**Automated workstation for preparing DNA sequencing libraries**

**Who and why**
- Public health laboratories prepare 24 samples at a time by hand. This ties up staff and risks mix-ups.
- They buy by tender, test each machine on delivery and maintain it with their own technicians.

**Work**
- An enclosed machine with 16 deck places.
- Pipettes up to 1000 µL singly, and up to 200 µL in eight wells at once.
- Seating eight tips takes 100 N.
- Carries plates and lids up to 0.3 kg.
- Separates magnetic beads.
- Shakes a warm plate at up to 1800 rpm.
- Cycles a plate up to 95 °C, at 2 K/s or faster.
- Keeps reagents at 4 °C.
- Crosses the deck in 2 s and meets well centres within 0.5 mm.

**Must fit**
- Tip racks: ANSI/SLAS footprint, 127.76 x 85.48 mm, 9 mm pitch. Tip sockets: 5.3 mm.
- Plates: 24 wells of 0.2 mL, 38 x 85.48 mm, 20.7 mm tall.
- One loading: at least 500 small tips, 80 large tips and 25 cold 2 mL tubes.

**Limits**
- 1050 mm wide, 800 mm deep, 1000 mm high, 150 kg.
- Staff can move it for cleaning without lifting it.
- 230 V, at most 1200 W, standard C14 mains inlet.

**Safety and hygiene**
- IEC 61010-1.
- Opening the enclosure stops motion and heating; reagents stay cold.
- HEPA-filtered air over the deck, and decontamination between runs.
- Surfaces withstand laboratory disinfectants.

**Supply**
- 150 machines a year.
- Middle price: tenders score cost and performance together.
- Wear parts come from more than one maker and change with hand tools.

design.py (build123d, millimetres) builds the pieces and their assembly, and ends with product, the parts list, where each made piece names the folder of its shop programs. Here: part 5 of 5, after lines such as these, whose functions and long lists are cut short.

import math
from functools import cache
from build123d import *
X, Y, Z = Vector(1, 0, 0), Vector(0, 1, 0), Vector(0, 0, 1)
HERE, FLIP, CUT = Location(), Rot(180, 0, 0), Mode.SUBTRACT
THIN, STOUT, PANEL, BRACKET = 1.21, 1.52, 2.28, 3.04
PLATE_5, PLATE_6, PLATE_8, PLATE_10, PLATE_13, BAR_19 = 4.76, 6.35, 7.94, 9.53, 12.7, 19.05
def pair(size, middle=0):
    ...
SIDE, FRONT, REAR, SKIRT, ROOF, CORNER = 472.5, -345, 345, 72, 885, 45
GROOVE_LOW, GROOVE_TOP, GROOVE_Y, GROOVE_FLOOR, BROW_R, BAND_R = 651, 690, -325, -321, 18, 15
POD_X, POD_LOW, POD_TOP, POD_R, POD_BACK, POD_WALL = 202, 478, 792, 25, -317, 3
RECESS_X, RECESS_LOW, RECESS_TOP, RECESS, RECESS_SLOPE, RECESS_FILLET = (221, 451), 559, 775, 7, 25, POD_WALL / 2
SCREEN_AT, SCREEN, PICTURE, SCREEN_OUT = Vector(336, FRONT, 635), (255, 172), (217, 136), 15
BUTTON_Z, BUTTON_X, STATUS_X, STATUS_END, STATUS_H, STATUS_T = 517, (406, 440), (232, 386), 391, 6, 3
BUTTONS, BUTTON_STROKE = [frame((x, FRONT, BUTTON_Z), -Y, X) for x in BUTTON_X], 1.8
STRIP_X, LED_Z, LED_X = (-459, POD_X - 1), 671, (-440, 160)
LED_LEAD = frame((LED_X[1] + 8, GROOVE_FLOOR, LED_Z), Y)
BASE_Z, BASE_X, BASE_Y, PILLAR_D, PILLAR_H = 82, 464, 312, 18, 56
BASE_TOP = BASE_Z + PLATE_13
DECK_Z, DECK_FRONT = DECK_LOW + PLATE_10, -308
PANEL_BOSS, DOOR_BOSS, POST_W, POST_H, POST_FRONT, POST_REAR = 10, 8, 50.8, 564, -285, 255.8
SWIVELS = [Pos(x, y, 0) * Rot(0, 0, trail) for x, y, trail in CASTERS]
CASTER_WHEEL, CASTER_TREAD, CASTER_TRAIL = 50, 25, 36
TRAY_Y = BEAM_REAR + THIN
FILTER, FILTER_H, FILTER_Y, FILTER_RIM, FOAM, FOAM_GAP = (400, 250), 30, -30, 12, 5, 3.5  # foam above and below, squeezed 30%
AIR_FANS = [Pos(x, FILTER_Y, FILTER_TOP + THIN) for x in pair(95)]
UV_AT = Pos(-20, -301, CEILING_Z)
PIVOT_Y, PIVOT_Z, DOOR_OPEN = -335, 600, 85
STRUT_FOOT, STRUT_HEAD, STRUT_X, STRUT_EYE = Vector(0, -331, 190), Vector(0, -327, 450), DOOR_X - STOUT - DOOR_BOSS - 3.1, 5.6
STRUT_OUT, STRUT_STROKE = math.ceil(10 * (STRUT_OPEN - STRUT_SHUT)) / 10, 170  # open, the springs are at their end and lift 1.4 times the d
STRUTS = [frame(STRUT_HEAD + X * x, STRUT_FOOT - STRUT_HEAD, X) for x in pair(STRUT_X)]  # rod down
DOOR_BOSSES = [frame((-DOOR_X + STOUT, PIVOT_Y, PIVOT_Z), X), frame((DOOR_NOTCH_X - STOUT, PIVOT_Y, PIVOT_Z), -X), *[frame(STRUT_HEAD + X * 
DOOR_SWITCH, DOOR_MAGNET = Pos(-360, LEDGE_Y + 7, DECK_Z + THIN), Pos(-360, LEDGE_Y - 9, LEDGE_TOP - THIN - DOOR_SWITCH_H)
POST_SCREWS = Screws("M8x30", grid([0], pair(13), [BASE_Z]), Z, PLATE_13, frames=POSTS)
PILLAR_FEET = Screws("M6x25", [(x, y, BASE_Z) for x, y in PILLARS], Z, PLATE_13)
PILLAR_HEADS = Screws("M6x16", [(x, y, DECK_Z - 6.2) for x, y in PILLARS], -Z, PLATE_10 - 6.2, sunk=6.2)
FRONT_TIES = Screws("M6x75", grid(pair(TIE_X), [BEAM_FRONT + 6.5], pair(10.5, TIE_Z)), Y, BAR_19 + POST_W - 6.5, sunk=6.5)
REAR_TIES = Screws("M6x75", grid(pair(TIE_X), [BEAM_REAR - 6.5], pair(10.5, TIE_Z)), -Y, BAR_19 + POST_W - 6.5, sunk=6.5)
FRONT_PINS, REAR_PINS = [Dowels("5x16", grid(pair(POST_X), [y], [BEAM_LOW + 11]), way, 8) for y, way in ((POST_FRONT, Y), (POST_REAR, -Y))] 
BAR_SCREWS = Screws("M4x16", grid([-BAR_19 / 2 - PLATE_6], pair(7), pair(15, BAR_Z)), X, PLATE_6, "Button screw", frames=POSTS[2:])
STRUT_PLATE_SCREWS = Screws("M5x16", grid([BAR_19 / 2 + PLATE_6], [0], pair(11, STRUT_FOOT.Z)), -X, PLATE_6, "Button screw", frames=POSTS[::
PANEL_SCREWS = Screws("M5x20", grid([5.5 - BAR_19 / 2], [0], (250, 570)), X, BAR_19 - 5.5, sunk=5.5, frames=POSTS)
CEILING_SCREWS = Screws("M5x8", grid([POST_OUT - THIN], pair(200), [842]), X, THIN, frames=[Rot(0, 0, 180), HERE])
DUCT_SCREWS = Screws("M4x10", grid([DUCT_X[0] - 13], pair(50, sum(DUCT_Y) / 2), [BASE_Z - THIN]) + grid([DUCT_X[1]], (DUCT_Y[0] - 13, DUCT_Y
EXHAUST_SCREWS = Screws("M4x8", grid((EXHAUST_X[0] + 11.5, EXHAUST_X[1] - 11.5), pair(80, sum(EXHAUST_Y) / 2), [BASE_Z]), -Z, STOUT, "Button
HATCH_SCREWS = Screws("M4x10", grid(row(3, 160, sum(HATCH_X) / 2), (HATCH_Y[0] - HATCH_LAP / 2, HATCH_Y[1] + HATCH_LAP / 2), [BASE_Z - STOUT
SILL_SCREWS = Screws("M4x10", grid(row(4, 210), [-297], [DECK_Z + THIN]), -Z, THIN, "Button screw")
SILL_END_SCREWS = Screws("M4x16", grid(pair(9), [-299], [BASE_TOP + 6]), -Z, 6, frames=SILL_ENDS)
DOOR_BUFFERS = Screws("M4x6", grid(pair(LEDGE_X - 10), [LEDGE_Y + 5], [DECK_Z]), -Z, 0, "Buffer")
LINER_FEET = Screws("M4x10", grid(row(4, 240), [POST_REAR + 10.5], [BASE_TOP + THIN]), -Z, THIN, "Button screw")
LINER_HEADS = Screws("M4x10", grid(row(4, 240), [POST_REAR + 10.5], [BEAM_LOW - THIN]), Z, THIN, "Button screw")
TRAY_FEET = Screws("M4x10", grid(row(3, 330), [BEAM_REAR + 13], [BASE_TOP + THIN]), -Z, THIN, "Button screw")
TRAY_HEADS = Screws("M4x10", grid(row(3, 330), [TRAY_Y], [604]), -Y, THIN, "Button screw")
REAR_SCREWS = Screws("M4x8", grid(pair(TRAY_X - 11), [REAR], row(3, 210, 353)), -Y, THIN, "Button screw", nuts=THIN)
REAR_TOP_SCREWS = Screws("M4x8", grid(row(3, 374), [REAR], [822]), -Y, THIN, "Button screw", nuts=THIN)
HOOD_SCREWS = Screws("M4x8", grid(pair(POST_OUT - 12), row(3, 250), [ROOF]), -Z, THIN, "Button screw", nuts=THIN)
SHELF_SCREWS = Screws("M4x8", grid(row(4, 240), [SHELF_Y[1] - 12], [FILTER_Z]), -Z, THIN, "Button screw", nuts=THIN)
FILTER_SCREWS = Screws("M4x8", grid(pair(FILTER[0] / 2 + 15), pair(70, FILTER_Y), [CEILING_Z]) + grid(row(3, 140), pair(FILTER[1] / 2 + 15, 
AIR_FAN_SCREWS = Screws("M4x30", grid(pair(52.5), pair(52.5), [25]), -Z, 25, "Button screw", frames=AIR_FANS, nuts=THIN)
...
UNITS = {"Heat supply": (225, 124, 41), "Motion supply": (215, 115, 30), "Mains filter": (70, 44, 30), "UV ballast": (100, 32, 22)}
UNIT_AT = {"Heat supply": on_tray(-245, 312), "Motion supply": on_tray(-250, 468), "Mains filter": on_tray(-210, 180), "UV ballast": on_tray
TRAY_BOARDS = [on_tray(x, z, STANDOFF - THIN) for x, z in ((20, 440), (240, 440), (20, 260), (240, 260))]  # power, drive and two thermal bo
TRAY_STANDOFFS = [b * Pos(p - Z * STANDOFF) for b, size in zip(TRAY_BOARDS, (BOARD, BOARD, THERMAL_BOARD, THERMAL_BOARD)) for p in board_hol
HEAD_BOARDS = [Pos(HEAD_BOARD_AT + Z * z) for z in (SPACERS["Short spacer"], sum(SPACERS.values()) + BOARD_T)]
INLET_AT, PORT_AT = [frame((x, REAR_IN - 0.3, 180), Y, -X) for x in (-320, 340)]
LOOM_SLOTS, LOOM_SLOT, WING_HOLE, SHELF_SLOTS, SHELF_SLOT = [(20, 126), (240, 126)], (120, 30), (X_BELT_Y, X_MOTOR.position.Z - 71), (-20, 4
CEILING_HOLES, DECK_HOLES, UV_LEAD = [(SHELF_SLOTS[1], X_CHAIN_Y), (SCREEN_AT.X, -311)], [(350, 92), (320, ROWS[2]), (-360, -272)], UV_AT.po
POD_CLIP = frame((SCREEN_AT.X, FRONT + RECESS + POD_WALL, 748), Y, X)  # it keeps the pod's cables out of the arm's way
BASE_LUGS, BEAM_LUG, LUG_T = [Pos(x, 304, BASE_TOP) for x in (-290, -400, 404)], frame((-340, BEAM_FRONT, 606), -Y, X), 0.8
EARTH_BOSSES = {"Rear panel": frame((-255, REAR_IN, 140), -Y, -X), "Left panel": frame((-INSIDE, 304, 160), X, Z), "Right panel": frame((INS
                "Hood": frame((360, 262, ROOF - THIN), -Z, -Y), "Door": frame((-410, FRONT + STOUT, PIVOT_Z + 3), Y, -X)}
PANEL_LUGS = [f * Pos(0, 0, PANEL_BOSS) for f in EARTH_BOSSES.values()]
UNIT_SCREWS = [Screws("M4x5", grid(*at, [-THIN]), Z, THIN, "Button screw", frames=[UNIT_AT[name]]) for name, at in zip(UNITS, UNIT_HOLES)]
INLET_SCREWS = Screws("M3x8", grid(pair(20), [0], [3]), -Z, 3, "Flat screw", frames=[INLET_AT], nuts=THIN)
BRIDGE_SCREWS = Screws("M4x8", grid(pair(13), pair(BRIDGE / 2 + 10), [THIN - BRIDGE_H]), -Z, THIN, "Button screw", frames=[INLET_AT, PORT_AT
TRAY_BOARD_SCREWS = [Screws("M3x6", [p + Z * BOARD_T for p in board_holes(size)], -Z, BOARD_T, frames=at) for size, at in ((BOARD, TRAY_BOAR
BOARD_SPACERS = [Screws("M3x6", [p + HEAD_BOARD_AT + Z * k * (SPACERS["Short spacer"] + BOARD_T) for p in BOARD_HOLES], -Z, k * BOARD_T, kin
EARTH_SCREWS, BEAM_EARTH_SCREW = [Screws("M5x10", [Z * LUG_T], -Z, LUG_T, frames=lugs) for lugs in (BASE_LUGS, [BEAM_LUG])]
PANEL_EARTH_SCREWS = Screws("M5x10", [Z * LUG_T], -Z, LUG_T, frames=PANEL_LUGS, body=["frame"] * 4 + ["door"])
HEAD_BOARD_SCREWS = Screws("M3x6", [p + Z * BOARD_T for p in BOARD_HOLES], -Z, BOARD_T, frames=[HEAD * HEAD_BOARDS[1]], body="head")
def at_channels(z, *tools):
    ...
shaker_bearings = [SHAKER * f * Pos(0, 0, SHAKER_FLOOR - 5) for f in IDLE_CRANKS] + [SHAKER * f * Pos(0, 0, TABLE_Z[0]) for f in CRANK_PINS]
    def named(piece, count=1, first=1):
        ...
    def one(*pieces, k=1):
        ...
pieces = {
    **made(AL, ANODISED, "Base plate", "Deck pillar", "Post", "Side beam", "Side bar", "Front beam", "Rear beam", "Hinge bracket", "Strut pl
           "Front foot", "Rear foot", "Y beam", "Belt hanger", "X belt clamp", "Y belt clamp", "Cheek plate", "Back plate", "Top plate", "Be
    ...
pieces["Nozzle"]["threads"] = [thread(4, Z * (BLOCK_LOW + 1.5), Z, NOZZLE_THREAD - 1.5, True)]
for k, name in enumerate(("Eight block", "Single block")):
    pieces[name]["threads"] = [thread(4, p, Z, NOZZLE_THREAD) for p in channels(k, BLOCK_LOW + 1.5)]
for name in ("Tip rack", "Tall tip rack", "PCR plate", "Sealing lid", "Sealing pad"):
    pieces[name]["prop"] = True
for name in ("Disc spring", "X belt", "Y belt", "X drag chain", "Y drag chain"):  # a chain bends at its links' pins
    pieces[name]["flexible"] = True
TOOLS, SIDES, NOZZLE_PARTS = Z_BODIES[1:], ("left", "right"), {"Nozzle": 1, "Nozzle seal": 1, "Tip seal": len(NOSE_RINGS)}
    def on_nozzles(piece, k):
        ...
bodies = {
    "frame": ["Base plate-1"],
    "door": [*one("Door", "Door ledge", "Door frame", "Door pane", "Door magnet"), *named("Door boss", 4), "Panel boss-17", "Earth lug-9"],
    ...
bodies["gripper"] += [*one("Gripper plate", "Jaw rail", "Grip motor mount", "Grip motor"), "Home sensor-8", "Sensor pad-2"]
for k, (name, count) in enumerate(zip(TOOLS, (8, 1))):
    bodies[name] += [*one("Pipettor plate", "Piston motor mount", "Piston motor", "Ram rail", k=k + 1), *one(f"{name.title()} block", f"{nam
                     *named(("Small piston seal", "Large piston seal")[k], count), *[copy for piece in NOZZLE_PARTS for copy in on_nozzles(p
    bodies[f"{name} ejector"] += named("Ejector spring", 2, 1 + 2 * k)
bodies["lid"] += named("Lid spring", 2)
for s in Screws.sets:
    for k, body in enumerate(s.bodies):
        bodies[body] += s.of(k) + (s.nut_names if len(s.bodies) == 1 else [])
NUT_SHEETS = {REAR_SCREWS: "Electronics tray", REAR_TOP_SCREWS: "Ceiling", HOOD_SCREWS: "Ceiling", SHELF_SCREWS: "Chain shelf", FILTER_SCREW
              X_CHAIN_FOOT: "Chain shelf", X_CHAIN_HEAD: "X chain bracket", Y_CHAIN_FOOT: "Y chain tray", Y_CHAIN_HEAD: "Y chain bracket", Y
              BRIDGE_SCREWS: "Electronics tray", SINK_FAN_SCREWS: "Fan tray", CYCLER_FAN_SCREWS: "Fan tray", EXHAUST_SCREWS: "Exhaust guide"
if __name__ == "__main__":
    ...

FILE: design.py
    PINNED = {FRONT_PINS: named("Post", 4)[::2], REAR_PINS: named("Post", 4)[1::2], X_BLOCK_PINS: one("Rear foot"), Y_BEAM_PINS: one("Y beam"), Y_BLOCK_PINS: one("Cheek plate"), CHEEK_PINS: one("Cheek plate"),
              TOP_PINS: one("Back plate"), Z_STOPS: one("Back plate"), BEARING_BAR_PINS: one("Bearing bar"), TOOL_PINS: named("Z slide", 3), CYLINDER_PINS: one("Eight block", "Single block"),
              RACK_PINS: one("Grip motor mount"), CROSS_PIN: one("Lid")}
    sinks, sleeves, blocks = [*named("Heat sink", 4), "Cycler sink-1"], [*named("Lead sleeve", 4), "Cycler sleeve-1"], [*named("Tube block", 3), *one("Plate block", "Cycler block")]
    collars = [*named("Collar", 4), "Cycler collar-1"]

    def joined(how, copies, *others):
        """Each copy to the other of its turn; one other takes them all."""
        return [[copy, others[k * len(others) // len(copies)], how] for k, copy in enumerate(copies)]

    pins = named("Dowel", len(DOWELS)) + named("Diamond pin", len(DIAMOND_PINS))
    joins = [  # set screws, and the screws of shaker, pulleys and pivots, go in with threadlocker, which is no join here
        *joined("weld", named("Panel boss", 12), *one("Left panel", "Right panel")), *joined("weld", named("Panel boss", 5, 13), *one(*EARTH_BOSSES)),
        *joined("weld", named("Door boss", 4) + ["Door ledge-1"], "Door-1"), *joined("weld", named("Ceiling rib", 2), "Ceiling-1"),
        *joined("snap", named("Large bush", 3), *one("Ceiling", "Ceiling", "Electronics tray")), *joined("snap", named("Small bush", 3), "Deck-1"),
        *[join for copies in (sleeves, named("Sink gasket", 5), named("Peltier gasket", 5)) for join in joined("glue", copies, *sinks)],
        *joined("glue", one("Left pane", "Right pane", "Door pane", "Light strip"), *one("Left panel", "Right panel", "Door frame", "Band")),
        ["Door frame-1", "Door-1", "glue"], ["Hood seal-1", "Ceiling-1", "glue"], *[join for piece in ("Deck seal", "Ceiling seal") for join in joined("glue", named(piece, 2), *one("Left panel", "Right panel"))],
        *joined("glue", one("Door magnet", "LED tape", "Status bar", "Cable clip", "Lid heater", "Shaker heater"), *one("Door ledge", "Band", "Pod", "Pod", "Lid plate", "Shaker stand")),
        *joined("glue", named("Collar gasket", 5), *collars), ["Shaker kerb-1", "Deck-1", "glue"], *joined("glue", named("Lead sleeve", 3, 5), "Shaker table-1", *named("Piston motor mount", 2)),
        *joined("glue", named("Grip pad", 2), *one("Front finger", "Rear finger")),
        *joined("glue", named("Bead magnet", 8), "Magnet stand-1"), *[join for probe in ("Thermistor", "Thermal fuse") for join in joined("glue", named(probe, 5), *blocks)],
        *[join for s, sheet in NUT_SHEETS.items() for join in joined("press", s.nut_names, f"{sheet}-1")], *[join for s, holders in PINNED.items() for join in joined("press", s.names, *holders)],
        *joined("press", named("Insert", 4), "Pod-1"),  # knurled, and melted in
        *joined("press", named("Standoff", len(TRAY_STANDOFFS)), "Electronics tray-1"), *joined("press", pins, "Deck-1"),
        *joined("press", named("Small piston", 8), "Eight ram-1"), ["Large piston-1", "Single ram-1", "press"], ["Lid pin-1", "Lid-1", "press"],
        *joined("press", named("Z bearing outer ring", 3), "Bearing bar-1"),
        *joined("press", named("Z bearing inner ring", 3), *named("Z lead screw", 3)),  # a push fit, so that the motor draws out upward
        *joined("press", named("Shaker bearing outer ring", 2), "Shaker base-1"), *joined("press", named("Shaker bearing outer ring", 3, 3), "Shaker table-1"),
        *joined("press", named("Shaker bearing inner ring", 5), *named("Idle crank", 2), "Drive crank-1", *named("Idle crank", 2)),
        ["Screen glass-1", "Screen case-1", "glue"], *joined("glue", named("Filter gasket", 2), "HEPA filter-1"),
        *joined("rests", [*named("Tip rack", 6), "Tall tip rack-1"], *named("Tip nest", 7)), *joined("rests", one("Waste bin", "Waste trough"), "Deck-1"),
        *joined("rests", named("PCR plate", 4), "Plate stand-1", "Magnet stand-1", *one("Plate block", "Plate lifter")),
        *joined("rests", named("Sealing pad", 2), "PCR plate-1", "PCR plate-4"),
    ]

    def joint(name, kind, on, at, axis, limits=None, moves=None, **more):
        return {"name": name, "type": kind, "on": on, "moves": moves or name, "at": at.position if isinstance(at, Location) else at, "axis": axis, **({"range": limits} if limits else {}), **more}

    def over(tool, place):
        """X and Y that bring a point of the head over a place on the deck."""
        return {"x": round(place.X - HEAD_X - tool.X, 1), "y": round(place.Y - HEAD_Y - tool.Y, 1)}

    X_RANGE, Y_RANGE = [x - HEAD_X for x in pair(X_TRAVEL / 2)], [y - HEAD_Y for y in Y_ENDS]
    Z_RANGES, RAM_RANGE = [(down - Z_TRAVEL, down) for down in Z_BELOW_TOP], (-RAM_UP, STROKE - RAM_UP)
    EIGHT, SINGLE, GRIP = PIPETTORS[0].position + X * NOZZLE_X, PIPETTORS[1].position + X * NOZZLE_X, PAD_AT
    RAISED, AT_STACKER = {"gripper z": 90}, {**over(GRIP, STACKER.position), "jaws": 8}  # the controller lifts the gripper before it travels, and lowers it over a plate

    joints = [
        joint("x", "slide", "frame", ARM * X_BLOCKS[0], X, X_RANGE, "arm", after=RAISED), joint("x rotor", "hinge", "frame", X_MOTOR, Z), joint("x idler", "hinge", "frame", X_IDLER, Z),
        joint("y", "slide", "arm", HEAD * Y_BLOCKS[0], Y, Y_RANGE, "head", after=RAISED), joint("y rotor", "hinge", "arm", ARM * Y_MOTOR, X), joint("y idler", "hinge", "arm", ARM * Y_IDLER, X),
        *[joint(f"{name} z", "slide", "head", HEAD * f * Z_BLOCK, Z, limits, name, **more) for name, f, limits, more in zip(Z_BODIES, SLIDES, Z_RANGES, ({"after": AT_STACKER}, {}, {}))],
        *[joint(f"{name} screw", "hinge", "head", HEAD * f, Z) for name, f in zip(Z_BODIES, Z_MOTORS)],
        *[j for name, f in zip(TOOLS, PIPETTORS) for j in (
            joint(f"{name} piston", "slide", name, HEAD * f * P_BLOCK, Z, RAM_RANGE, f"{name} ram"), joint(f"{name} piston screw", "hinge", name, HEAD * f * P_MOTOR, Z),
            joint(f"{name} ejector", "slide", name, HEAD * f * Pos(ROD_AT[0] + Z * SPRING_SEAT), Z, (-EJECT, 0)))],
        joint("jaws", "slide", "gripper", HEAD * JAW_BLOCKS[0], Y, (0, JAW_TRAVEL), "front jaw"), joint("rear jaw", "slide", "gripper", HEAD * JAW_BLOCKS[1], Y, (-JAW_TRAVEL, 0)),
        joint("grip rotor", "hinge", "gripper", HEAD * PINION, Z),
        joint("shaker", "hinge", "frame", SHAKER * SHAKER_MOTOR, Z, moves="crank"), joint("table", "hinge", "crank", shaker_bearings[2], Z),
        *[joint(f"idle crank {k + 1}", "hinge", "frame", shaker_bearings[k], Z) for k in (0, 1)],
        joint("lid", "hinge", "frame", CYCLER * Pos(LID_HINGE), Y, (0, LID_OPEN)), joint("lid plate", "slide", "lid", CYCLER * Pos(LID_SPRINGS[0]), Z, pair(LID_PLAY), after={"lid": LID_OPEN}),
        joint("plate lifter", "slide", "frame", CYCLER * Pos(LIFTER_X, 0, SKIRT_Z), Z, (0, LIFT), after={"lid": LID_OPEN}),  # the shut lid holds it down, through the plate
        *[j for k, f in enumerate(SWIVELS, 1) for j in (
            joint(f"caster {k}", "hinge", "frame", f * Pos(0, 0, BASE_Z), Z), joint(f"caster wheel {k}", "hinge", f"caster {k}", f * Pos(CASTER_TRAIL, 0, CASTER_WHEEL / 2), Plane(f).y_dir))],
        *[joint(f"{name} button", "slide", "frame", f, Y, (0, BUTTON_STROKE)) for name, f in zip(("stop", "start"), BUTTONS)],
        joint("door", "hinge", "frame", (0, PIVOT_Y, PIVOT_Z), -X, (0, DOOR_OPEN), holds_by=one("Gas spring tube", "Gas spring rod")),
        *[j for side, f in zip(SIDES, STRUTS) for j in (
            joint(f"{side} strut", "hinge", "door", f, X), joint(f"{side} strut rod", "slide", f"{side} strut", f, (STRUT_FOOT - STRUT_HEAD).normalized(), (STRUT_OUT - STRUT_STROKE, STRUT_OUT)))],
    ]
    loops = [*[{"between": [f"{side} strut rod", "frame"], "at": STRUT_FOOT + X * x, "axis": X} for side, x in zip(SIDES, pair(STRUT_X))],
             *[{"between": ["table", f"idle crank {k}"], "at": shaker_bearings[k + 2].position, "axis": Z} for k in (1, 2)]]
    couples = [
        {"follows": "x rotor", "drive": "x", "ratio": math.degrees(1 / belt_radius(X_BELT)), "between": ["X pulley-1", "X belt clamp-1"], "belt": "X belt-1"},
        {"follows": "x idler", "drive": "x rotor", "between": ["X idler-1", "X pulley-1"], "belt": "X belt-1"},
        {"follows": "y rotor", "drive": "y", "ratio": math.degrees(1 / belt_radius(Y_BELT)), "between": ["Y pulley-1", "Y belt clamp-1"], "belt": "Y belt-1"},
        {"follows": "y idler", "drive": "y rotor", "between": ["Y idler-1", "Y pulley-1"], "belt": "Y belt-1"},
        *[{"follows": f"{name} screw", "drive": f"{name} z", "ratio": -360 / Z_LEAD, "between": one("Z lead screw", "Z nut", k=k + 1), "unit": True} for k, name in enumerate(Z_BODIES)],
        *[{"follows": f"{name} piston screw", "drive": f"{name} piston", "ratio": -360 / PISTON_LEAD, "between": one("Piston lead screw", "Piston nut", k=k + 1), "unit": True} for k, name in enumerate(TOOLS)],
        {"follows": "grip rotor", "drive": "jaws", "ratio": math.degrees(1 / PINION_R), "between": ["Pinion-1", "Rack-1"]},
        {"follows": "rear jaw", "drive": "grip rotor", "ratio": -math.radians(PINION_R), "between": ["Rack-2", "Pinion-1"]},
    ]
    followers = [{"joint": f"{name} ejector", "between": [EJECTOR_RODS.of(k)[0], f"{name.title()} ram-1"], "toward": 1} for k, name in enumerate(TOOLS)]
    springs = [*[{"copy": f"Ejector spring-{2 * k + n + 1}", "from": [name, (HEAD * f * Pos(p + Z * SPRING_SEAT)).position], "to": [f"{name} ejector", (HEAD * f * Pos(p + Z * (BLOCK_LOW + ROD_L))).position]}
                 for k, (name, f) in enumerate(zip(TOOLS, PIPETTORS)) for n, p in enumerate(ROD_AT)],
               *[{"copy": f"Lid spring-{n + 1}", "from": ["lid plate", CYCLER.position + p], "to": ["lid", CYCLER.position + p + Z * LID_SPRING_L]} for n, p in enumerate(LID_SPRINGS)],
               *[{"copy": f"Lifter spring-{n + 1}", "from": ["frame", CYCLER.position + p], "to": ["plate lifter", CYCLER.position + p + Z * LIFT_SPRING_L]} for n, p in enumerate(LIFT_SPRINGS)]]

    def stopped(name, limits, *pairs):
        return [{"joint": name, "at": end, "between": list(between)} for end, between in zip(limits, pairs)]

    stops = [
        *stopped("x", X_RANGE, *[("Rear foot-1", s.names[1]) for s in X_BUMPERS]), *stopped("y", Y_RANGE, *zip(named("Y carriage", 2), Y_BUFFERS.names[::2])),
        *[stop for k, name in enumerate(Z_BODIES) for stop in stopped(f"{name} z", Z_RANGES[k], *zip([f"Z carriage-{k + 1}"] * 2, Z_STOPS.of(k)))],
        *[stop for k, name in enumerate(TOOLS) for stop in stopped(f"{name} piston", RAM_RANGE, one(f"{name.title()} ram", f"{name.title()} seal plate"), one("Ram carriage", "Piston motor mount", k=k + 1))],
        *stopped("jaws", (0, JAW_TRAVEL), ("Jaw carriage-1", JAW_STOPS.names[0]), one("Front finger", "Rear finger")),
        *stopped("plate lifter", (0, LIFT), ("PCR plate-4", "Cycler block-1"), ("Plate lifter-1", LIFTER_GUIDES.names[0])),
        *stopped("door", (0, DOOR_OPEN), ("Door ledge-1", DOOR_BUFFERS.names[0]), one("Gas spring rod", "Gas spring tube")),
        *[stop for k, side in enumerate(SIDES, 1) for stop in stopped(f"{side} strut rod", [STRUT_OUT], one("Gas spring rod", "Gas spring tube", k=k))],
    ]

    def driven(name, by, rated, peak, speed, **more):
        return {"joint": name, "by": by, "rated": rated, "peak": peak, "speed": speed, **more}

    drives = [
        driven("x", one("X motor", "X shaft"), 50, 100, 500), driven("y", one("Y motor", "Y shaft"), 40, 75, 400),
        *[driven(f"{name} z", one("Z motor", "Z lead screw", k=k + 1), 115, 180, (120, 120, 150)[k], brake=True) for k, name in enumerate(Z_BODIES)],
        *[driven(f"{name} piston", one("Piston motor", "Piston lead screw", k=k + 1), 130, 170, 30) for k, name in enumerate(TOOLS)],
        driven("jaws", one("Grip motor", "Grip shaft"), 14, 16.5, 30, brake=True), driven("shaker", one("Shaker motor", "Shaker shaft"), 0.06, 0.15, 1800 * 6),
        driven("lid", one("Lid motor", "Lid shaft"), 6, 7, 40, brake=True),  # its worm is the brake
    ]

    def cable(d, *route, finish="black rubber"):
        """A cable along corners that are rounded to 3.2 d. A body's name or another radius in the route holds for the corners after it."""
        body, radius, corners, through = "frame", 0, [], []
        for item in route:
            if isinstance(item, str):
                body = item
            elif isinstance(item, (int, float)):
                radius = item
            else:
                corners.append((body, Vector(item), radius or 3.2 * d))
        legs = [b[1] - a[1] for a, b in zip(corners, corners[1:])]
        for (body, p, radius), before, after in zip(corners[1:], legs, legs[1:]):
            back = min(radius * math.tan(math.radians(before.get_angle(after)) / 2), 0.49 * before.length * (1 + (not through)), 0.49 * after.length * (1 + (after is legs[-1])))
            through += [[body, p + leg.normalized() * s * back, leg.normalized()] for leg, s in ((before, -1), (after, 1))]
        return {"d": d, "finish": finish, "through": [[*corners[0][:2], legs[0].normalized()], *through, [*corners[-1][:2], legs[-1].normalized()]]}

    def plug(board, k, out):
        """A header on a board, and the corner so far out from it."""
        return [(board * Pos(headers(THERMAL_BOARD if board in THERMAL else BOARD)[k] + Z * z)).position for z in (0, out)]

    def moved(place, *points):
        return [(place * Pos(Vector(p))).position for p in points]

    def terminal(name, end, y, out):
        length, _, height = UNITS[name]
        return moved(UNIT_AT[name], *[(end * (length / 2 - 6), y, z) for z in (height - 10, out)])

    POWER, DRIVE, *THERMAL = TRAY_BOARDS
    LOW_BOARD, TOP_BOARD = (HEAD * b for b in HEAD_BOARDS)

    def from_below(board, k, out, z):
        """From a header down the rear bay, and forward under the deck."""
        start, corner = plug(board, k, out)
        return [start, corner, (corner.X, corner.Y, z), (corner.X, POST_REAR - 18, z)]

    def to_the_roof(start, lane, z):
        """Across the rear bay, up behind the X belt, and through the ceiling."""
        (x, y), dx, dy = CEILING_HOLES[0], 6 * (lane % 3 - 1), 6.5 * (lane // 3 - 1)
        return [*start, (start[-1].X, start[-1].Y, z), (340 + 5 * lane, 333, z), (340 + 5 * lane, 333, 630), (x + dx, y + dy, 660), (x + dx, y + dy, 832 + 6 * (lane // 3))]

    def to_the_pod(lane, dx):
        """Down through the ceiling, and forward into the clip."""
        x, y, held = CEILING_HOLES[1][0] + dx, CEILING_HOLES[1][1] - 1, POD_CLIP.position + Y * 4.6
        return [(x, y, 832 + 6 * (lane // 3)), (x, y, POD_TOP - POD_WALL), (x, held.Y, held.Z + 12), (x, held.Y, held.Z - 12)]

    def x_chain(start, lane):
        """Up behind the X belt, through the shelf, and round the drag chain on to the arm."""
        x, y, low, bend = SHELF_SLOTS[0] + 1.5 * LANES[lane], X_CHAIN_Y + LANES[lane], X_CHAIN_Z + X_CHAIN_H / 2, X_CHAIN_BEND - CHAIN_R
        return [*start, (x, 331, 590), (x, 331, 626), (x, y, 650), (x, y, low), CHAIN_R, (bend, y, low), "arm", (bend, y, CHAIN_TOP), 0]

    def to_the_head(lane, dx):
        """From the power board through both chains to the upper board in the head."""
        x, low, top, bend = Y_CHAIN_X + dx, Y_CHAIN_Z + Y_CHAIN_H / 2, Y_CHAIN_Z + Y_CHAIN_H / 2 + 2 * CHAIN_R, Y_CHAIN_BEND - CHAIN_R
        start, end = [[p + X * dx / 2 for p in plug(board, 11, out)] for board, out in ((POWER, 40), (TOP_BOARD, 46))]
        return [*x_chain(start, lane), *moved(ARM, (55 + dx, X_CHAIN_Y + LANES[lane], CHAIN_TOP), (57 + dx, 288, 764), (x, 255 + dx, 764), (x, 195, low)), CHAIN_R, *moved(ARM, (x, bend, low)),
                "head", *moved(ARM, (x, bend, top)), 0, *moved(HEAD, (x, 60 + dx, top), (40, 60 + dx, top - 16)), *end[::-1]]

    def barrel(lug, out=0):
        """The end of an earth lug's barrel, or a corner so far out from it."""
        return moved(lug, (-16 - out, 0, 2))[0]

    def earth(*route):
        return cable(3, *route, finish="green rubber")

    def station(board, k, n, z, *between):
        """Between two fins of station n, and up through its sink."""
        lead = moved(ELEMENT_SEATS[n], LEADS[n] + Z * PELTIER_T / 2)[0]
        return cable(4, *from_below(board, k, 24, z), *[(x, y, z) for x, y in (*(between or [(lead.X, 195)]), (lead.X, lead.Y))], lead, finish="red rubber")

    def sink_fan(board, k, place, *between, side=SMALL_FAN[0]):
        start, z, end = from_below(board, k, 24, 118), BASE_TOP + 5, place.position + Vector(side / 2 - 10, side / 2)
        return cable(4, *start, *[(x, y, z) for x, y in ((start[-1][0], 200), *between, (end.X, end.Y + 15), (end.X, end.Y))])

    def tool_lead(k, x, wall, low, *to_socket):
        """A flat cable from the upper board through the top plate and its clamp, down the cover's wall, and round a U to the tool's clamp and motor."""
        (start, corner), (fixed, moving) = plug(TOP_BOARD, 2 * k, 26), [moved(f, Z * FLAT[1] / 2)[0] for f in (HEAD_CLAMPS[k], TOOL_CLAMPS[k])]
        out = (Vector(*wall, fixed.Z) - fixed).normalized()
        down = [(x, LEAD_Y, corner.Z), (x, LEAD_Y, DECK_OF_HEAD - 8), fixed - out * 22 - Z * 6, fixed - out * 10, (*wall, fixed.Z)]
        return cable(FLAT[1], "head", start, corner, *moved(HEAD, *down), math.dist(wall, (moving.X, moving.Y)) / 2, *moved(HEAD, (*wall, low)),
                     Z_BODIES[k], *moved(HEAD, (moving.X, moving.Y, low)), 0, *moved(HEAD, *to_socket), finish="grey rubber")

    SOCKET_11, CHAIN_TOP, LANES = Vector(0, -17, 5 - SMALL_MOTOR_L), X_CHAIN_Z + X_CHAIN_H / 2 + 2 * CHAIN_R, (-8.8, -5.4, -1.5, 1.9, 4.8, 8.2)  # six cables lie side by side in the X chain
    grip_socket, *tool_sockets = [moved(f, SOCKET_11)[0] for f in (GRIP_MOTOR, *[p * P_MOTOR for p in PIPETTORS])]
    grip_clamp, cover_wall = TOOL_CLAMPS[0].position - X * FLAT[1] / 2, STOUT + FLAT[1] / 2 + 0.1
    inlet, lid_lead, switch = INLET_AT.position - Y * 24, CYCLER.position + LID_LEAD, DOOR_SWITCH.position + Vector(0, 6.5, 7)

    # Mains, 100-240 V 1200 W: inlet with switch and fuse, filter, two supplies; earth from the inlet to a screw of its own in the base plate.
    # Motion rail, 24 V 14.6 A: to the power board. Screen, light bar, LED tape and air fans (2 A fuse) and every board's logic (2 A) hang on it directly. The screen's computer talks over CAN to every board.
    #   The bus is a star round the power board, which carries its two 120 ohm terminators; the screen's own stays switched off.
    # Stop: door switch and stop button have two contacts each, in two loops. Each loop holds one of two 16 A relays, whose contacts lie in series; once dropped, they stay off until start is pressed.
    #   The controller reads both contacts and both loops, and refuses to start on a welded one. A soft start behind them feeds the rail VM, and VM feeds all that moves, heats or shines:
    #   Drive board 1 (5 A fuse): X (set to 2 A), Y (1.7 A) and lid (1.7 A) motors with encoders and home sensors.
    #   Drive boards 2 and 3 (5 A): three Z motors (1.7 A) with brakes, encoders and sensors; gripper (0.7 A) with its brake, and two piston motors (0.7 A); each tool's encoder and sensor share its motor's plug.
    #   Thermal boards (5 A, then 3 A on each): the shaker's motor (0.6 A), which has its own driver, its heater (2.3 A) and the lid's heater (1 A). UV ballast (1 A). The brakes close when VM falls.
    # Heat rail, 24 V 25 A: two thermal boards with a 10 A fuse and an LC filter for each Peltier pair, and 1 A for fans and logic. The first: three coolers (4 A each); the second: the cycler (8 A) and a cooler.
    #   Each pair lies in series with a thermal fuse and has a thermistor. Without VM the bridges can only cool, so the reagents stay cold while the door is open.
    # Cables in the chains are chain-rated for 7.5 d: Y motor (4 x 0.25 mm2), Y encoder and the head's logic supply with CAN, 3.5 each; Y sensor, and VM and ground for the head (0.75 mm2), 2.5 each.
    # Each tool has one flat cable of 16 cores, 1 thick, which rolls at 12 times that or more.
    # Cables are tied at the chains' ends, on the arm and along the tray; the ties aren't drawn
    cables = [
        cable(6, inlet, (inlet.X, TRAY_Y + 24, inlet.Z), moved(UNIT_AT["Mains filter"], (29, 0, 24))[0]),
        earth(*[inlet + Vector(x, y, -14) for x, y in ((0, 0), (0, -15), (-42, -15))], barrel(BASE_LUGS[0], 56), barrel(BASE_LUGS[0])),
        earth(*moved(BASE_LUGS[1], (-12, 0, 4), (-12, 0, 16), (30, 26, 16), (335, 27, 16)), barrel(PANEL_LUGS[0], 174), barrel(PANEL_LUGS[0])),  # 550 long: the panel can stand behind the machine
        earth(barrel(BASE_LUGS[1]), barrel(BASE_LUGS[1], 42), barrel(PANEL_LUGS[1])),
        earth(*moved(BASE_LUGS[2], (-12, 0, 4), (-12, 0, 17)), barrel(PANEL_LUGS[2], 32), barrel(PANEL_LUGS[2])),
        earth(*to_the_roof([barrel(BASE_LUGS[2]), barrel(BASE_LUGS[2], 20)], 7, 135), barrel(PANEL_LUGS[3], 20), barrel(PANEL_LUGS[3])),
        earth(barrel(BEAM_LUG), barrel(BEAM_LUG, 12), "door", barrel(PANEL_LUGS[4], 12), barrel(PANEL_LUGS[4])),
        cable(6, *terminal("Mains filter", -1, 10, 54), (-138.5, 330, 222), *terminal("Heat supply", -1, -45, 54)[::-1]),
        cable(6, *terminal("Mains filter", -1, -10, 54), (-110, 330, 200), (-110, 330, 390), *terminal("Motion supply", -1, -45, 54)[::-1]),
        cable(6, *terminal("Motion supply", -1, 10, 46), *plug(POWER, 5, 37.6)[::-1], finish="red rubber"),
        cable(6, *terminal("Heat supply", -1, 15, 54), *plug(THERMAL[0], 11, 45.6)[::-1], finish="red rubber"),
        cable(6, *terminal("Heat supply", -1, 40, 54), (120, 330, 352), *plug(THERMAL[1], 11, 45.6)[::-1], finish="red rubber"),
        cable(5, *plug(POWER, 0, 30), *plug(DRIVE, 11, 30)[::-1]), cable(5, *plug(POWER, 1, 30), *plug(THERMAL[0], 7, 30)[::-1]),
        cable(5, *plug(THERMAL[0], 6, 30), (190, 313, 338), *plug(THERMAL[1], 7, 30)[::-1]),
        cable(3, *plug(POWER, 10, 22), *terminal("UV ballast", 1, 0, 30.4)[::-1]),
        cable(3.5, *to_the_roof(terminal("UV ballast", -1, 0, 44), 0, 580), (300, 150, 832), (260, -220, 832), UV_LEAD + Z * 24, UV_LEAD - Z * 22, *moved(UV_AT, (155, 0, -22)), finish="white rubber"),
        cable(4, *to_the_roof(plug(POWER, 9, 42), 3, 526), (260, FILTER_Y, 855), AIR_FANS[1].position + Vector(60, 0, 6.6)),
        cable(4, *to_the_roof(plug(POWER, 9, 42), 6, 533), (260, 60, 855), *moved(AIR_FANS[0], (0, 90, 6.6), (0, 60, 6.6))),
        cable(5, *to_the_roof(plug(POWER, 6, 42), 1, 505), *to_the_pod(1, -7), (SCREEN_AT.X - 6, -320, 712), (SCREEN_AT.X - 6, -320, SCREEN_AT.Z - 60), SCREEN_AT + Vector(-6, RECESS, -60)),
        cable(5, *to_the_roof(moved(PORT_AT, (0, 0, -28), (0, 0, -46), (-33, 0, -46)), 2, 330), *to_the_pod(2, 0), (SCREEN_AT.X + 7, -320, 712), (SCREEN_AT.X + 7, -320, SCREEN_AT.Z - 60),
              SCREEN_AT + Vector(7, RECESS, -60), finish="blue rubber"),
        cable(4, *to_the_roof(plug(POWER, 7, 42), 5, 512), *to_the_pod(5, 6.5), (360, -320, 700), (360, -320, 585), *moved(BUTTONS[0], (-4.75, 28, -34), (-4.75, 1.4, -34))),
        cable(2.5, *moved(BUTTONS[0], (5, 0, -35)), *moved(BUTTONS[1], (-5, 0, -35))),
        cable(4, *moved(BUTTONS[0], (-5, 0, -35)), *[(STATUS_X[0] + 6, FRONT + y, BUTTON_Z) for y in (22, STATUS_T)]),
        cable(1.5, *to_the_roof(plug(POWER, 8, 42), 4, 519), *[(CEILING_HOLES[1][0] - 4, CEILING_HOLES[1][1] - 8, z) for z in (838, 797)], (300, -330, 797),
              *[LED_LEAD.position + Vector(0, y, z) for y, z in ((-9, 126), (-9, 50), (5.2, 30), (5.2, 0), (-1.5, 0))]),
        *[cable(0.5, LED_LEAD.position + Vector(0, -1.7, z), (LED_X[1], GROOVE_FLOOR - 0.5, LED_Z + z)) for z in pair(0.6)],
        cable(3.5, *from_below(POWER, 2, 52, 120), (-40, 190, 110), (switch.X, 180, 110), (*DECK_HOLES[2], 110), (*DECK_HOLES[2], switch.Z), switch),

        cable(6, *plug(DRIVE, 0, 23.5), (345, *WING_HOLE), moved(X_MOTOR, (0, -31.2, -71))[0]),
        cable(3, *plug(DRIVE, 1, 20), (271, 304, 375), (130, 290, 375), (130, 281, 585), (-339, 281, 585), (-339, 279, 636), moved(X_SENSOR, (-4, 0, 4))[0]),
        *[cable(3.5, *x_chain([p + X * dx for p in plug(DRIVE, 2, 36)], lane), *moved(ARM, (40 + dx, X_CHAIN_Y + LANES[lane], CHAIN_TOP), (40 + dx, 310 + dx, 785)), *moved(ARM * Y_MOTOR, (dx, 73, -43 + dx), (dx, 24.15, -43)))
          for lane, dx in ((1, -2), (2, 2))],
        cable(2.5, *x_chain(plug(DRIVE, 3, 30), 0), *moved(ARM, (30, X_CHAIN_Y + LANES[0], CHAIN_TOP), (50, 298, 738), (116, 298, 728), (116, 200, 690), (Y_BEAM_RIGHT + 1.5, 150, 640),
              *[Y_SENSOR_LEAD + Vector(x, -2, 0) for x in (BAR_19 + 1.5, -PLATE_6 - 4)]), *moved(ARM * Y_SENSOR * ON_PAD, (20, 0, 4))),
        cable(2.5, *to_the_head(3, -8), finish="red rubber"), cable(2.5, *to_the_head(4, -5)), cable(3.5, *to_the_head(5, 6)),
        cable(4, "head", *plug(TOP_BOARD, 6, 20), *moved(HEAD, (-80, 55, 744.5), (-80, 55, 708), (-76, 0, 708)), *plug(LOW_BOARD, 11, 25)[::-1]),
        *[cable(5, "head", *plug(LOW_BOARD, 2 * k, 31.4), *moved(HEAD * f, (0, -46, -43), (0, -24.15, -43))) for k, f in enumerate(Z_MOTORS)],
        *[cable(3, "head", *plug(LOW_BOARD, 2 * k + 1, 19), *moved(HEAD, *[(f.position.X, y, z) for y, z in ((LEAD_Y, 702), (LEAD_Y, f.position.Z + 5.5), (BACK_Y - 4, f.position.Z + 5.5))])) for k, f in enumerate(Z_SENSORS)],
        tool_lead(0, -70, (cover_wall - COVER_X, grip_clamp.Y), grip_clamp.Z - 72, grip_clamp + Z * 14, grip_clamp + Vector(-14, 0, 14), (grip_socket.X, -32, 480), grip_socket - Y * 15, grip_socket),
        *[tool_lead(k + 1, s.X, (s.X, COVER_FRONT + cover_wall), TOOL_CLAMPS[k + 1].position.Z - 94, (s.X, MOUNT_NOSE - FLAT[1] / 2, s.Z), s) for k, s in enumerate(tool_sockets)],
        cable(2, "gripper", *moved(HEAD * GRIP_SENSOR * ON_PAD, (20, 0, 4), (29, 0, 4), (29, 24, 4)), *moved(HEAD, grip_socket + Vector(20, -12, 0), grip_socket + Vector(5, -10, 0), grip_socket + X * 4)),
        *[cable(2, name, *moved(HEAD * f * P_SENSOR, (0, 4, 4), (0, P_SENSOR.position.Y - MOUNT_LEAD.Y, 4)), *moved(HEAD, (s.X + MOUNT_LEAD.X, MOUNT_LEAD.Y, s.Z), s + X * 4)) for name, f, s in zip(TOOLS, PIPETTORS, tool_sockets)],

        station(THERMAL[0], 0, 1, 128.5), station(THERMAL[0], 2, 2, 128.5), station(THERMAL[0], 4, 0, 123), station(THERMAL[1], 4, 3, 128.5), station(THERMAL[1], 0, 4, 127, (305, 180), (305, ROWS[2])),
        *[cable(0.8, *moved(f, (lead.X, 0, z), (lead.X - x, s * (PELTIER_Y[1] - PELTIER / 2), z)), finish="red rubber") for f, lead in zip(ELEMENT_SEATS, LEADS) for s in (-1, 1) for x, z in ((7, 1.2), (4, 2.8))],
        *[cable(0.5, *moved(f, (23, y, SINK_TOP + PELTIER_T / 2), *[SIDE_PROBES[0].position + Vector(x, y, 0) for x in (1, -1)])) for f in COOLERS for y in pair(0.4)],
        *[cable(0.8, *moved(f, (23, 1 + y, SINK_TOP + PELTIER_T / 2), *[SIDE_PROBES[1].position + Vector(x, y, 0) for x in (1, -1.5)]), finish="red rubber") for f in COOLERS for y in pair(0.5)],
        *[cable(d, *moved(CYCLER, (CYCLER_LEAD.X, y, CYCLER_LOW - 0.5), *[probe.position + Vector(0, y, z) for z in (-0.5, 2)])) for probe, d, apart in zip(CYCLER_PROBES, (0.5, 0.8), (0.3, 1.1)) for y in pair(apart)],
        sink_fan(THERMAL[0], 1, REAGENTS[1]), sink_fan(THERMAL[0], 3, REAGENTS[2]), sink_fan(THERMAL[0], 5, REAGENTS[0], (-45, 170), (-45, 80)),
        sink_fan(THERMAL[1], 1, CYCLER, (255, 170), side=LARGE_FAN[0]), sink_fan(THERMAL[1], 5, SAMPLES),
        cable(4, *from_below(THERMAL[1], 10, 38, 122), *moved(SHAKER * SHAKER_MOTOR, (31, 50, -17), (31, -42, -17), (0, -42, -17), (0, -24.15, -17))),
        cable(4, *from_below(THERMAL[0], 9, 38, 138), *moved(SHAKER, (-26, 90, -22), (HEATER_LEAD.X, 72, -19), (HEATER_LEAD.X, 62, -19)), finish="red rubber"),
        *[cable(1.2, *moved(SHAKER, (x, 62, -19), (x, HEATER_LEAD.Y, -19)), "table", *moved(SHAKER, *[(x, y, HOT_STAND.position.Z - 1.5) for y in (HEATER_LEAD.Y, WELL_BODY[1] - 2)]), finish="red rubber") for x in pair(0.7, HEATER_LEAD.X)],
        cable(4, *from_below(DRIVE, 4, 50, 116), (*DECK_HOLES[0], 116), *moved(CYCLER * LID_MOTOR, (80, -14, -11), (65, -14, -11))),
        cable(4, *from_below(THERMAL[1], 9, 44, 137), (DECK_HOLES[1][0], 150, 137), (*DECK_HOLES[1], 137), (*DECK_HOLES[1], DECK_Z + 75), "lid", lid_lead + Z * 75, lid_lead + Z * (LID_LOW + 0.6), finish="red rubber"),
    ]

    def put(copies, way=None, travel=None, **more):
        return {"put": [copies] if isinstance(copies, str) else copies, **({"from": way, "travel": travel} if way else {}), **more}

    def along(names, places, travel):
        """One step for each way that the copies go in: along the z of their places."""
        ways = {}
        for name, place in zip(names, places):
            ways.setdefault(tuple(round(c, 3) + 0.0 for c in -Plane(place).z_dir), []).append(name)
        return [put(copies, way, travel) for way, copies in ways.items()]

    def drive(*sets, at=None, more=2):
        picked = [(s, at or range(len(s.frames))) for s in sets]
        return [step for s, ks in picked for step in along(s.of(*ks), s.places([s.frames[k] for k in ks]), s.length + s.sunk + more)]

    def group(name, steps, way, travel):
        return [{"group": name, "steps": steps}, put(f"@{name}", way, travel)]

    def with_nuts(piece):
        return [put(f"{piece}-1"), *[step for s, name in NUT_SHEETS.items() if name == piece for step in along(s.nut_names, [p * FLIP for p in s.places(s.frames)], 4)]]

    def sheet(piece, way, travel):
        return group(piece.lower(), with_nuts(piece), way, travel)

    def earthed(panel, way):
        k = list(EARTH_BOSSES).index(panel)
        return [put(f"Panel boss-{13 + k}", way, 10), put(f"Earth lug-{5 + k}", way, 10), *drive(PANEL_EARTH_SCREWS, at=[k])]

    def rings(kind, count, first=1):
        return named(f"{kind} bearing outer ring", count, first) + named(f"{kind} bearing inner ring", count, first)

    def pipettor(k):
        """The pistons, in their seals, place the ram before its screws are tightened."""
        name, n, count = TOOLS[k].title(), k + 1, len(CHANNELS[k])
        tip_seals = on_nozzles("Tip seal", k)
        nozzles = [put(on_nozzles("Nozzle", k)), put(tip_seals[1::2], -Z, 9), put(tip_seals[::2], -Z, 5), put(on_nozzles("Nozzle seal", k), Z, 8)]
        ram = [put(f"{name} ram-1"), put(named(("Small piston", "Large piston")[k], count), -Z, 12), put(f"Piston nut-{n}", Z, 12), *drive(P_NUT_SCREWS, at=[k])]
        cylinders = [put(f"{name} block-1"), *drive(CYLINDER_PINS, at=[k]), put(named(("Small piston seal", "Large piston seal")[k], count), Z, 6), put(f"{name} seal plate-1", Z, 10), *drive(SEAL_SCREWS[k]),
                     *group(f"{name} nozzles", nozzles, -Z, 10), put(f"{name} ejector-1", -Z, 20), put(named("Ejector spring", 2, 1 + 2 * k), Z, 40), *drive(EJECTOR_RODS, at=[k]), *group(f"{name} ram", ram, Z, 55)]
        motor = [put(f"Piston motor mount-{n}"), put(f"Lead sleeve-{6 + k}", Z, 10), put(one("Piston motor", "Piston lead screw", k=n), Z, 75), *drive(P_MOTOR_SCREWS, at=[k]),
                 put(f"Flat cable clamp-{k + 5}", -Y, 10), *drive(TOOL_CLAMP_SCREWS, at=[n])]
        return [put(f"Pipettor plate-{n}"), put(f"Ram rail-{n}", -X, 10), *drive(P_RAIL_SCREWS, at=[k]), put(f"Ram carriage-{n}", Z, 80), put(f"Home sensor-{6 + k}", -X, 10), *drive(P_SENSOR_SCREWS, at=[k]),
                *group(f"{name} cylinders", cylinders, -X, 40), *drive(CYLINDER_SCREWS, RAM_SCREWS, at=[k]), *group(f"{name} motor", motor, Z, 130), *drive(MOUNT_SCREWS, at=[k])]

    def jaw(k):
        return [*group(JAWS[k], [put(("Front finger-1", "Rear finger-1")[k]), put(f"Grip pad-{k + 1}", Y * (1 - 2 * k), 5)], -Z, 50), *drive(FINGER_SCREWS, at=[k])]

    def pinned(copy, pins, way, travel, at=None):
        return group(f"{copy} with pins", [put(copy), *drive(pins, at=at)], way, travel)

    grip_motor = [put("Grip motor mount-1"), *drive(RACK_PINS), put(one("Grip motor", "Grip shaft"), Z, 30), *drive(P_MOTOR_SCREWS, at=[2]), put("Pinion-1", -Z, 20), *drive(PINION_SCREW)]
    gripper = [put("Gripper plate-1"), put("Jaw rail-1", -X, 10), *drive(GRIP_RAIL_SCREWS), put("Jaw carriage-1", -Y, 40), put("Jaw carriage-2", Y, 40), *drive(JAW_STOPS),
               put("Sensor pad-2", -X, 10), put("Home sensor-8", -X, 10), *drive(GRIP_SENSOR_SCREW), put("Flat cable clamp-4", -X, 10), *drive(TOOL_CLAMP_SCREWS, at=[0]), *jaw(1), *jaw(0),
               put(named("Rack", 2), Z, 10), *group("grip motor", grip_motor, Z, 60), *drive(GRIP_MOUNT_SCREWS, RACK_SCREWS)]  # the racks are tightened in mesh, against their pins
    head = [put("Back plate-1"), put(named("Z rail", 3), -Y, 12), *drive(Z_RAIL_SCREWS), put(named("Z carriage", 3), Z, 160), *drive(Z_STOPS, TOP_PINS), put(named("Home sensor", 3, 3), -Y, 20), *drive(Z_SENSOR_SCREWS),
            *group("bearing bar", [put("Bearing bar-1"), *drive(BEARING_BAR_PINS), put(rings("Z", 3), Z, 8)], -Y, 20), *drive(BEARING_BAR_SCREWS),
            *[step for k, tool in enumerate((gripper, pipettor(0), pipettor(1))) for step in (
                *group(Z_BODIES[k], [*tool, *pinned(f"Z slide-{k + 1}", TOOL_PINS, X, 10, [k]), *drive(TOOL_SCREWS, at=[k]), put(f"Z nut-{k + 1}", Z, 14), *drive(Z_NUT_SCREWS, at=[k])], -Y, 140),
                *drive(Z_BLOCK_SCREWS, at=[k]))],
            *group("z motors", [put("Top plate-1"), put(named("Z motor", 3) + named("Z lead screw", 3), Z, 280), *drive(Z_MOTOR_SCREWS),
                                put("Lead guard-1", in_place="threaded"), put(named("Flat cable clamp", 3), -Z, 10), *drive(HEAD_CLAMP_SCREWS)], Z, 280), *drive(TOP_BACK_SCREWS)]
    arm = [put("Y beam-1"), *drive(Y_BEAM_PINS), put("Y rail-1", -X, 12), *drive(Y_RAIL_SCREWS), put(named("Y carriage", 2), -Y, 200), put(named("Y stop", 2), -X, 10), *drive(Y_STOP_SCREWS, Y_BUFFERS),
           put("Sensor pad-1", -X, 10), put("Home sensor-2", -X, 10), *drive(Y_SENSOR_SCREW), put("Front foot-1", Z, 10), *pinned("Rear foot-1", X_BLOCK_PINS, Z, 10), *drive(Y_BEAM_SCREWS),
           put("Belt hanger-1", -Z, 10), *drive(HANGER_SCREWS), *pinned("Cheek plate-1", Y_BLOCK_PINS, -X, 20), *drive(Y_BLOCK_SCREWS),
           *group("head", head, -X, 250), *drive(CHEEK_PINS, more=5), *drive(BACK_SCREWS, TOP_CHEEK_SCREWS), put("Y clamp block-1", Z, 20), *drive(Y_CLAMP_BLOCK_SCREWS),
           put("Head cover-1", -Z, 520), *drive(COVER_LEFT_SCREWS, COVER_RIGHT_SCREWS, COVER_FRONT_SCREWS)]
    y_drive = [*sheet("Y chain bracket", Z, 40), *drive(Y_CHAIN_BRACKET_SCREWS),
           *group("y motor", [put("Y motor bracket-1"), put(one("Y motor", "Y shaft"), -X, 30), *drive(Y_MOTOR_SCREWS), put("Y pulley-1", X, 25), *drive(Y_PULLEY_SCREW)], Z, 30),
           *drive(Y_MOTOR_BRACKET_SCREWS), *group("y idler", [*with_nuts("Y idler bracket"), put(one("Y idler sleeve", "Y idler"), X, 30), *drive(Y_IDLER_SCREW)], Z, 30),
           put("Y belt-1", in_place="wound"), put("Y belt clamp-1", X, 30), *drive(Y_CLAMP_SCREWS, Y_IDLER_BRACKET_SCREWS),
           *sheet("Y chain tray", X, 40), *drive(Y_TRAY_SCREWS), put("Y drag chain-1", in_place="threaded"), *drive(Y_CHAIN_FOOT, Y_CHAIN_HEAD),
           *drive(BOARD_SPACERS[0]), put("Drive board-2", Z, 80), *drive(BOARD_SPACERS[1]), put("Drive board-3", Z, 60), *drive(HEAD_BOARD_SCREWS)]
    # The drive crank is pressed into the table's bearing on the bench, and then slides on to the motor's shaft: no press force goes through the motor
    shaker_table = [put("Shaker table-1"), put(rings("Shaker", 3, 3), -Z, 8), put("Drive crank-1", -Z, 10), put("Lead sleeve-5", Z, 10)]
    shaker = [put("Shaker base-1"), put(rings("Shaker", 2), Z, 25), put(one("Shaker motor", "Shaker shaft"), -Z, 25), *drive(SHAKER_MOTOR_SCREWS), put(named("Idle crank", 2), Z, 25),
              *group("shaker table", shaker_table, Z, 25), *drive(CRANK_SCREW)]
    hot_stand = [put("Shaker kerb-1", Z, 10), put(named("Heat spacer", 2), Z, 10), *group("hot stand", [put("Shaker stand-1"), put("Shaker heater-1", -Z, 8)], Z, 10), *drive(TABLE_SCREWS)]
    lid = [put("Lid-1"), put("Lid pin-1", -Y, 15), put(named("Lid spring", 2), -Z, 12), *group("lid plate", [put("Lid plate-1"), put("Lid heater-1", Z, 3)], -Z, 10), *drive(LID_GUIDES),
           put("Lid post-1", -Y, 12), *group("lid motor", [put("Lid post-2"), put(one("Lid motor", "Lid shaft"), Y, 25), *drive(LID_MOTOR_SCREWS)], Y, 20), *drive(CROSS_PIN)]
    cooling = [put(sinks), put(sleeves, -Z, 50), put(named("Sink gasket", 5), Z, 12), put(named("Peltier gasket", 5), Z, 6)]
    deck = [put("Deck-1"), put(pins, Z, 12), put(named("Tip nest", 7), Z, 12), *drive(NEST_SCREWS), put(named("Small bush", 3), Z, 17),
            *group("sinks", cooling, -Z, 20), put(named("Peltier element", 8) + named("Cycler element", 2), Z, 14),
            *[step for k, name in enumerate(blocks) for step in group(f"block {k + 1}", [put(name), put(one("Thermistor", "Thermal fuse", k=k + 1), -Plane(THERMISTORS[k]).z_dir, 16)], Z, 10)],
            put([*named("Collar seal", 4), "Cycler seal-1"], Z, 20), *group("collars", [put(collars), put(named("Collar gasket", 5), -Z, 5)], Z, 22),
            put(named("Disc spring", 20), Z, 10), *drive(STATION_SCREWS, more=12), put(named("Lifter spring", 4), Z, 15), put("Plate lifter-1", Z, 10), *drive(LIFTER_GUIDES),
            *group("magnet stand", [put("Magnet stand-1"), put(named("Bead magnet", 8), Z, 10)], Z, 10), put("Plate stand-1", Z, 10), *drive(STAND_SCREWS), put(named("Guide fin", 4), Z, 10), *drive(GUIDE_SCREWS),
            *group("shaker", shaker, -Z, 35), *drive(SHAKER_SCREWS), *hot_stand, put(named("PCR plate", 4), Z, 25), put(named("Sealing lid", 2) + named("Sealing pad", 2), Z, 10), *group("lid", lid, Z, 40), *drive(LID_POST_SCREWS),
            *drive(DOOR_BUFFERS), put([*named("Tip rack", 6), "Tall tip rack-1"], Z, 10)]
    tray = [*with_nuts("Electronics tray"), put("Large bush-3", -X, 8), put(named("Loom guard", 2, 3), in_place="threaded"), put(named("Standoff", len(TRAY_STANDOFFS)), -Y, 10), put(one(*UNITS), Y, 80), *drive(*UNIT_SCREWS),
            put([*one("Power board", "Drive board"), *named("Thermal board", 2)], Y, 80), *drive(*TRAY_BOARD_SCREWS)]
    ceiling = [*with_nuts("Ceiling"), put(named("Ceiling rib", 2), Z, 10), put(named("Large bush", 2), Z, 8), put("Grommet-2", Z, 5), put("Hood seal-1", -Y, 8),
               put(["HEPA filter-1", *named("Filter gasket", 2)], Z, 10), *sheet("Filter hood", Z, 45), *drive(FILTER_SCREWS), put(named("Air fan", 2), Z, 10), *drive(AIR_FAN_SCREWS),
               put(one("UV batten", "UV tube"), -Z, 10), *drive(UV_SCREWS)]
    pod = [put("Pod-1"), put(named("Insert", 4), Y, 10), put(one("Screen case", "Screen glass"), -Y, 10), *drive(SCREEN_SCREWS), put("Status bar-1", -Y, 6), put("Cable clip-1", Y, 10),
           put([*named("Button body", 2), *one("Stop cap", "Start cap")], -Y, 40), put(named("Button nut", 2), Y, 40)]
    door = [put("Door-1"), *along(named("Door boss", 4), [f * FLIP for f in DOOR_BOSSES], 10), put("Door ledge-1", Y, 10), *earthed("Door", Y), put("Door magnet-1", -Z, 20),
            put(named("Hinge bracket", 2), Y, 40), *drive(DOOR_PIVOTS), put(named("Gas spring tube", 2) + named("Gas spring rod", 2), Y, 40), *drive(STRUT_HEAD_PINS),
            *[step for piece in ("Strut washer", "Strut plate") for step in along(named(piece, 2), STRUT_FOOT_PINS.frames, 10)], *drive(STRUT_FOOT_PINS), put("Door frame-1", Y, 50), put("Door pane-1", Y, 50)]
    fans = [*with_nuts("Fan tray"), put([*named("Sink fan", 4), "Cycler fan-1"], Z, 10), *drive(SINK_FAN_SCREWS, CYCLER_FAN_SCREWS), *sheet("Exhaust guide", -Z, 10), *drive(EXHAUST_SCREWS)]
    order = [
        put("Base plate-1"), put("Air duct-1", -Z, 10), *drive(DUCT_SCREWS),
        put(named("Deck pillar", 8), Z, 10), *drive(PILLAR_FEET), put(named("Sill end", 2), -Y, 40), *drive(SILL_END_SCREWS),
        *group("deck", deck, Z, 70), *drive(PILLAR_HEADS), put("Sill-1", -Y, 60), *drive(SILL_SCREWS), put(one("Door switch", "Door catch"), Z, 10), *drive(DOOR_SWITCH_SCREWS, DOOR_CATCH_SCREWS),
        put(one("Waste bin", "Waste trough"), Z, 10), *group("fans", fans, -Z, 35), *drive(HATCH_SCREWS),
        put(named("Post", 4), Z, 80), *drive(POST_SCREWS, FRONT_PINS, REAR_PINS),
        put([f"Caster {part}-{k + 1}" for k in range(6) for part in ("stem", "body", "wheel", "foot")], -Z, 15),
        put("Side bar-1", -X, 10), *drive(BAR_SCREWS), put(named("Side beam", 2), Z, 50),
        put("Front beam-1", -Y, 10), *drive(FRONT_TIES), put("Rear beam-1", Y, 10), *drive(REAR_TIES), put("Earth lug-4", -Y, 10), *drive(BEAM_EARTH_SCREW),
        *group("liner", [put("Liner-1"), put(named("Loom guard", 2), in_place="threaded")], Y, 70), *drive(LINER_FEET, LINER_HEADS),
        put(named("X rail", 2), Z, 12), *drive(X_RAIL_SCREWS), put(named("X carriage", 4), -X, 300), put(named("X stop", 4), Z, 10), *drive(X_STOP_SCREWS, *X_BUMPERS),
        put("Home sensor-1", Y, 10), *drive(X_SENSOR_SCREW),
        *group("tray", tray, Y, 80), *drive(TRAY_FEET, TRAY_HEADS), put(named("Earth lug", 3), Y, 30), *drive(EARTH_SCREWS), *group("arm", arm, Z, 430), *drive(X_BLOCK_SCREWS), *y_drive,
        *group("x motor", [put("X motor plate-1"), put(one("X motor", "X shaft"), -Z, 35), *drive(X_MOTOR_SCREWS), put("X pulley-1", Z, 30), *drive(X_PULLEY_SCREW)], Y, 30), *drive(X_MOTOR_PLATE_SCREWS),
        *group("x idler", [put("X idler plate-1"), put(one("X idler sleeve", "X idler"), Z, 10), *drive(X_IDLER_SCREW)], Y, 30),
        put("X belt-1", in_place="wound"), put("X belt clamp-1", Z, 35), *drive(X_CLAMP_SCREWS, X_IDLER_PLATE_SCREWS),
        *group("pod", pod, -Y, 45), *drive(POD_SCREWS), *group("door", door, -Y, 110), *drive(HINGE_SCREWS, STRUT_PLATE_SCREWS),
        *group("band", [put("Band-1"), put(one("LED tape", "Grommet"), -Y, 30)], -Y, 30), *drive(BAND_SCREWS), put("Light strip-1", -Y, 30),
        *[step for k, side in enumerate(SIDES) for step in group(f"{side} panel", [put(f"{side.title()} panel-1"), *[put(copies, X * (1 - 2 * k), 10) for copies in (named("Panel boss", 6, 1 + 6 * k), f"{side.title()} pane-1", one("Deck seal", "Ceiling seal", k=k + 1))],
                                                                                   *earthed(f"{side.title()} panel", X * (1 - 2 * k))], X * (2 * k - 1), 20)],
        *drive(PANEL_SCREWS, more=80), *sheet("X chain bracket", Z, 10), *drive(X_CHAIN_BRACKET_SCREWS), *group("ceiling", ceiling, Z, 120), *drive(CEILING_SCREWS),
        *group("chain shelf", [*with_nuts("Chain shelf"), put(named("Shelf guard", 2), in_place="threaded"), put("X drag chain-1", -Y, 40), *drive(X_CHAIN_FOOT)], Y, 50), *drive(SHELF_SCREWS), put(X_CHAIN_HEAD.names, path=[Z * 30, -Y * 80]),
        {"group": "hood", "steps": [put("Hood-1"), *earthed("Hood", -Z)]}, put("@hood", path=[Z * 10, -Y * 26, Z * 200]), *drive(HOOD_SCREWS),
        *group("inlet", [*with_nuts("Inlet bracket"), put("Mains inlet-1", Y, 32), *drive(INLET_SCREWS)], Y, 80),
        *group("port", [put("Port bracket-1"), put("Network port-1", Y, 32), put("Port nut-1", -Y, 32)], Y, 80), *drive(BRIDGE_SCREWS),
        *group("rear panel", [put("Rear panel-1"), *earthed("Rear panel", -Y)], Y, 40),
        *drive(REAR_SCREWS, REAR_TOP_SCREWS),
    ]

    show = [
        {"light": True, "move": RAISED, "seconds": 0.4},
        {"move": over(EIGHT, NESTS[1].position + X * 4.5), "seconds": 0.5},
        {"move": {"eight z": -113}, "seconds": 0.5}, {"move": {"eight z": 0, "eight piston": 28}, "seconds": 0.5},
        {"move": {**over(SINGLE, SHAKER.position + Vector(ORBIT, 4.5)), "lid": LID_OPEN, "plate lifter": LIFT, "shaker": 1080}, "seconds": 1},
        {"move": {"single z": -135}, "seconds": 0.5}, {"move": {"single piston": 26, "eight piston": 0}, "seconds": 0.4}, {"move": {"single z": 0}, "seconds": 0.4},
        {"move": over(EIGHT, Vector(BIN_X[0] + 50, sum(BIN_Y) / 2)), "seconds": 0.5},
        {"move": {"eight z": -35, "single z": -35, "eight piston": -RAM_UP, "single piston": -RAM_UP}, "seconds": 0.5},
        {"move": {"eight z": 0, "single z": 0, "eight piston": 0, "single piston": 0}, "seconds": 0.3},
        {"move": AT_STACKER, "seconds": 0.6}, {"move": {"gripper z": -68.6}, "seconds": 0.5}, {"move": {"jaws": 12.3}, "seconds": 0.3},
        {"move": {"door": DOOR_OPEN}, "seconds": 0.7},
    ]

    product = {
        "name": "Enclosed liquid handling workstation", "yearly": 150,
        "pieces": pieces, "bodies": bodies, "joins": joins, "joints": joints, "stops": stops, "loops": loops, "couples": couples, "followers": followers, "springs": springs,
        "slings": [["X drag chain-1", "frame", "arm"], ["Y drag chain-1", "arm", "head"]],
        "drives": drives,
        "tools": [{"on": "Front finger-1", "at": HEAD.position + PAD_AT, "payload_kg": 0.3}, *[{"on": f"Nozzle-{n}", "at": at_channels(0, 0, 1)[n - 1].position, "payload_kg": 0.02} for n in (4, 9)]],
        "cables": cables, "order": order, "show": show,
        "spec": {"size": [945, 715, 885], "grams": 130000, "volts": 230, "watts": 1200,
                 "hot": {**dict.fromkeys(named("Peltier element", 8), 110), **dict.fromkeys(named("Cycler element", 2), 100), "Lid heater-1": 105, "Shaker heater-1": 125},
                 "loads": [{"on": "Eight block-1", "newtons": 100, "way": Z, "at": at_channels(BLOCK_LOW, 0)[3].position}],  # eight tips are pressed on
                 "mates": [["X motor plate-1", "NEMA 23"], ["Y motor bracket-1", "NEMA 17"], ["Pod-1", "VESA 75"]]},
    }
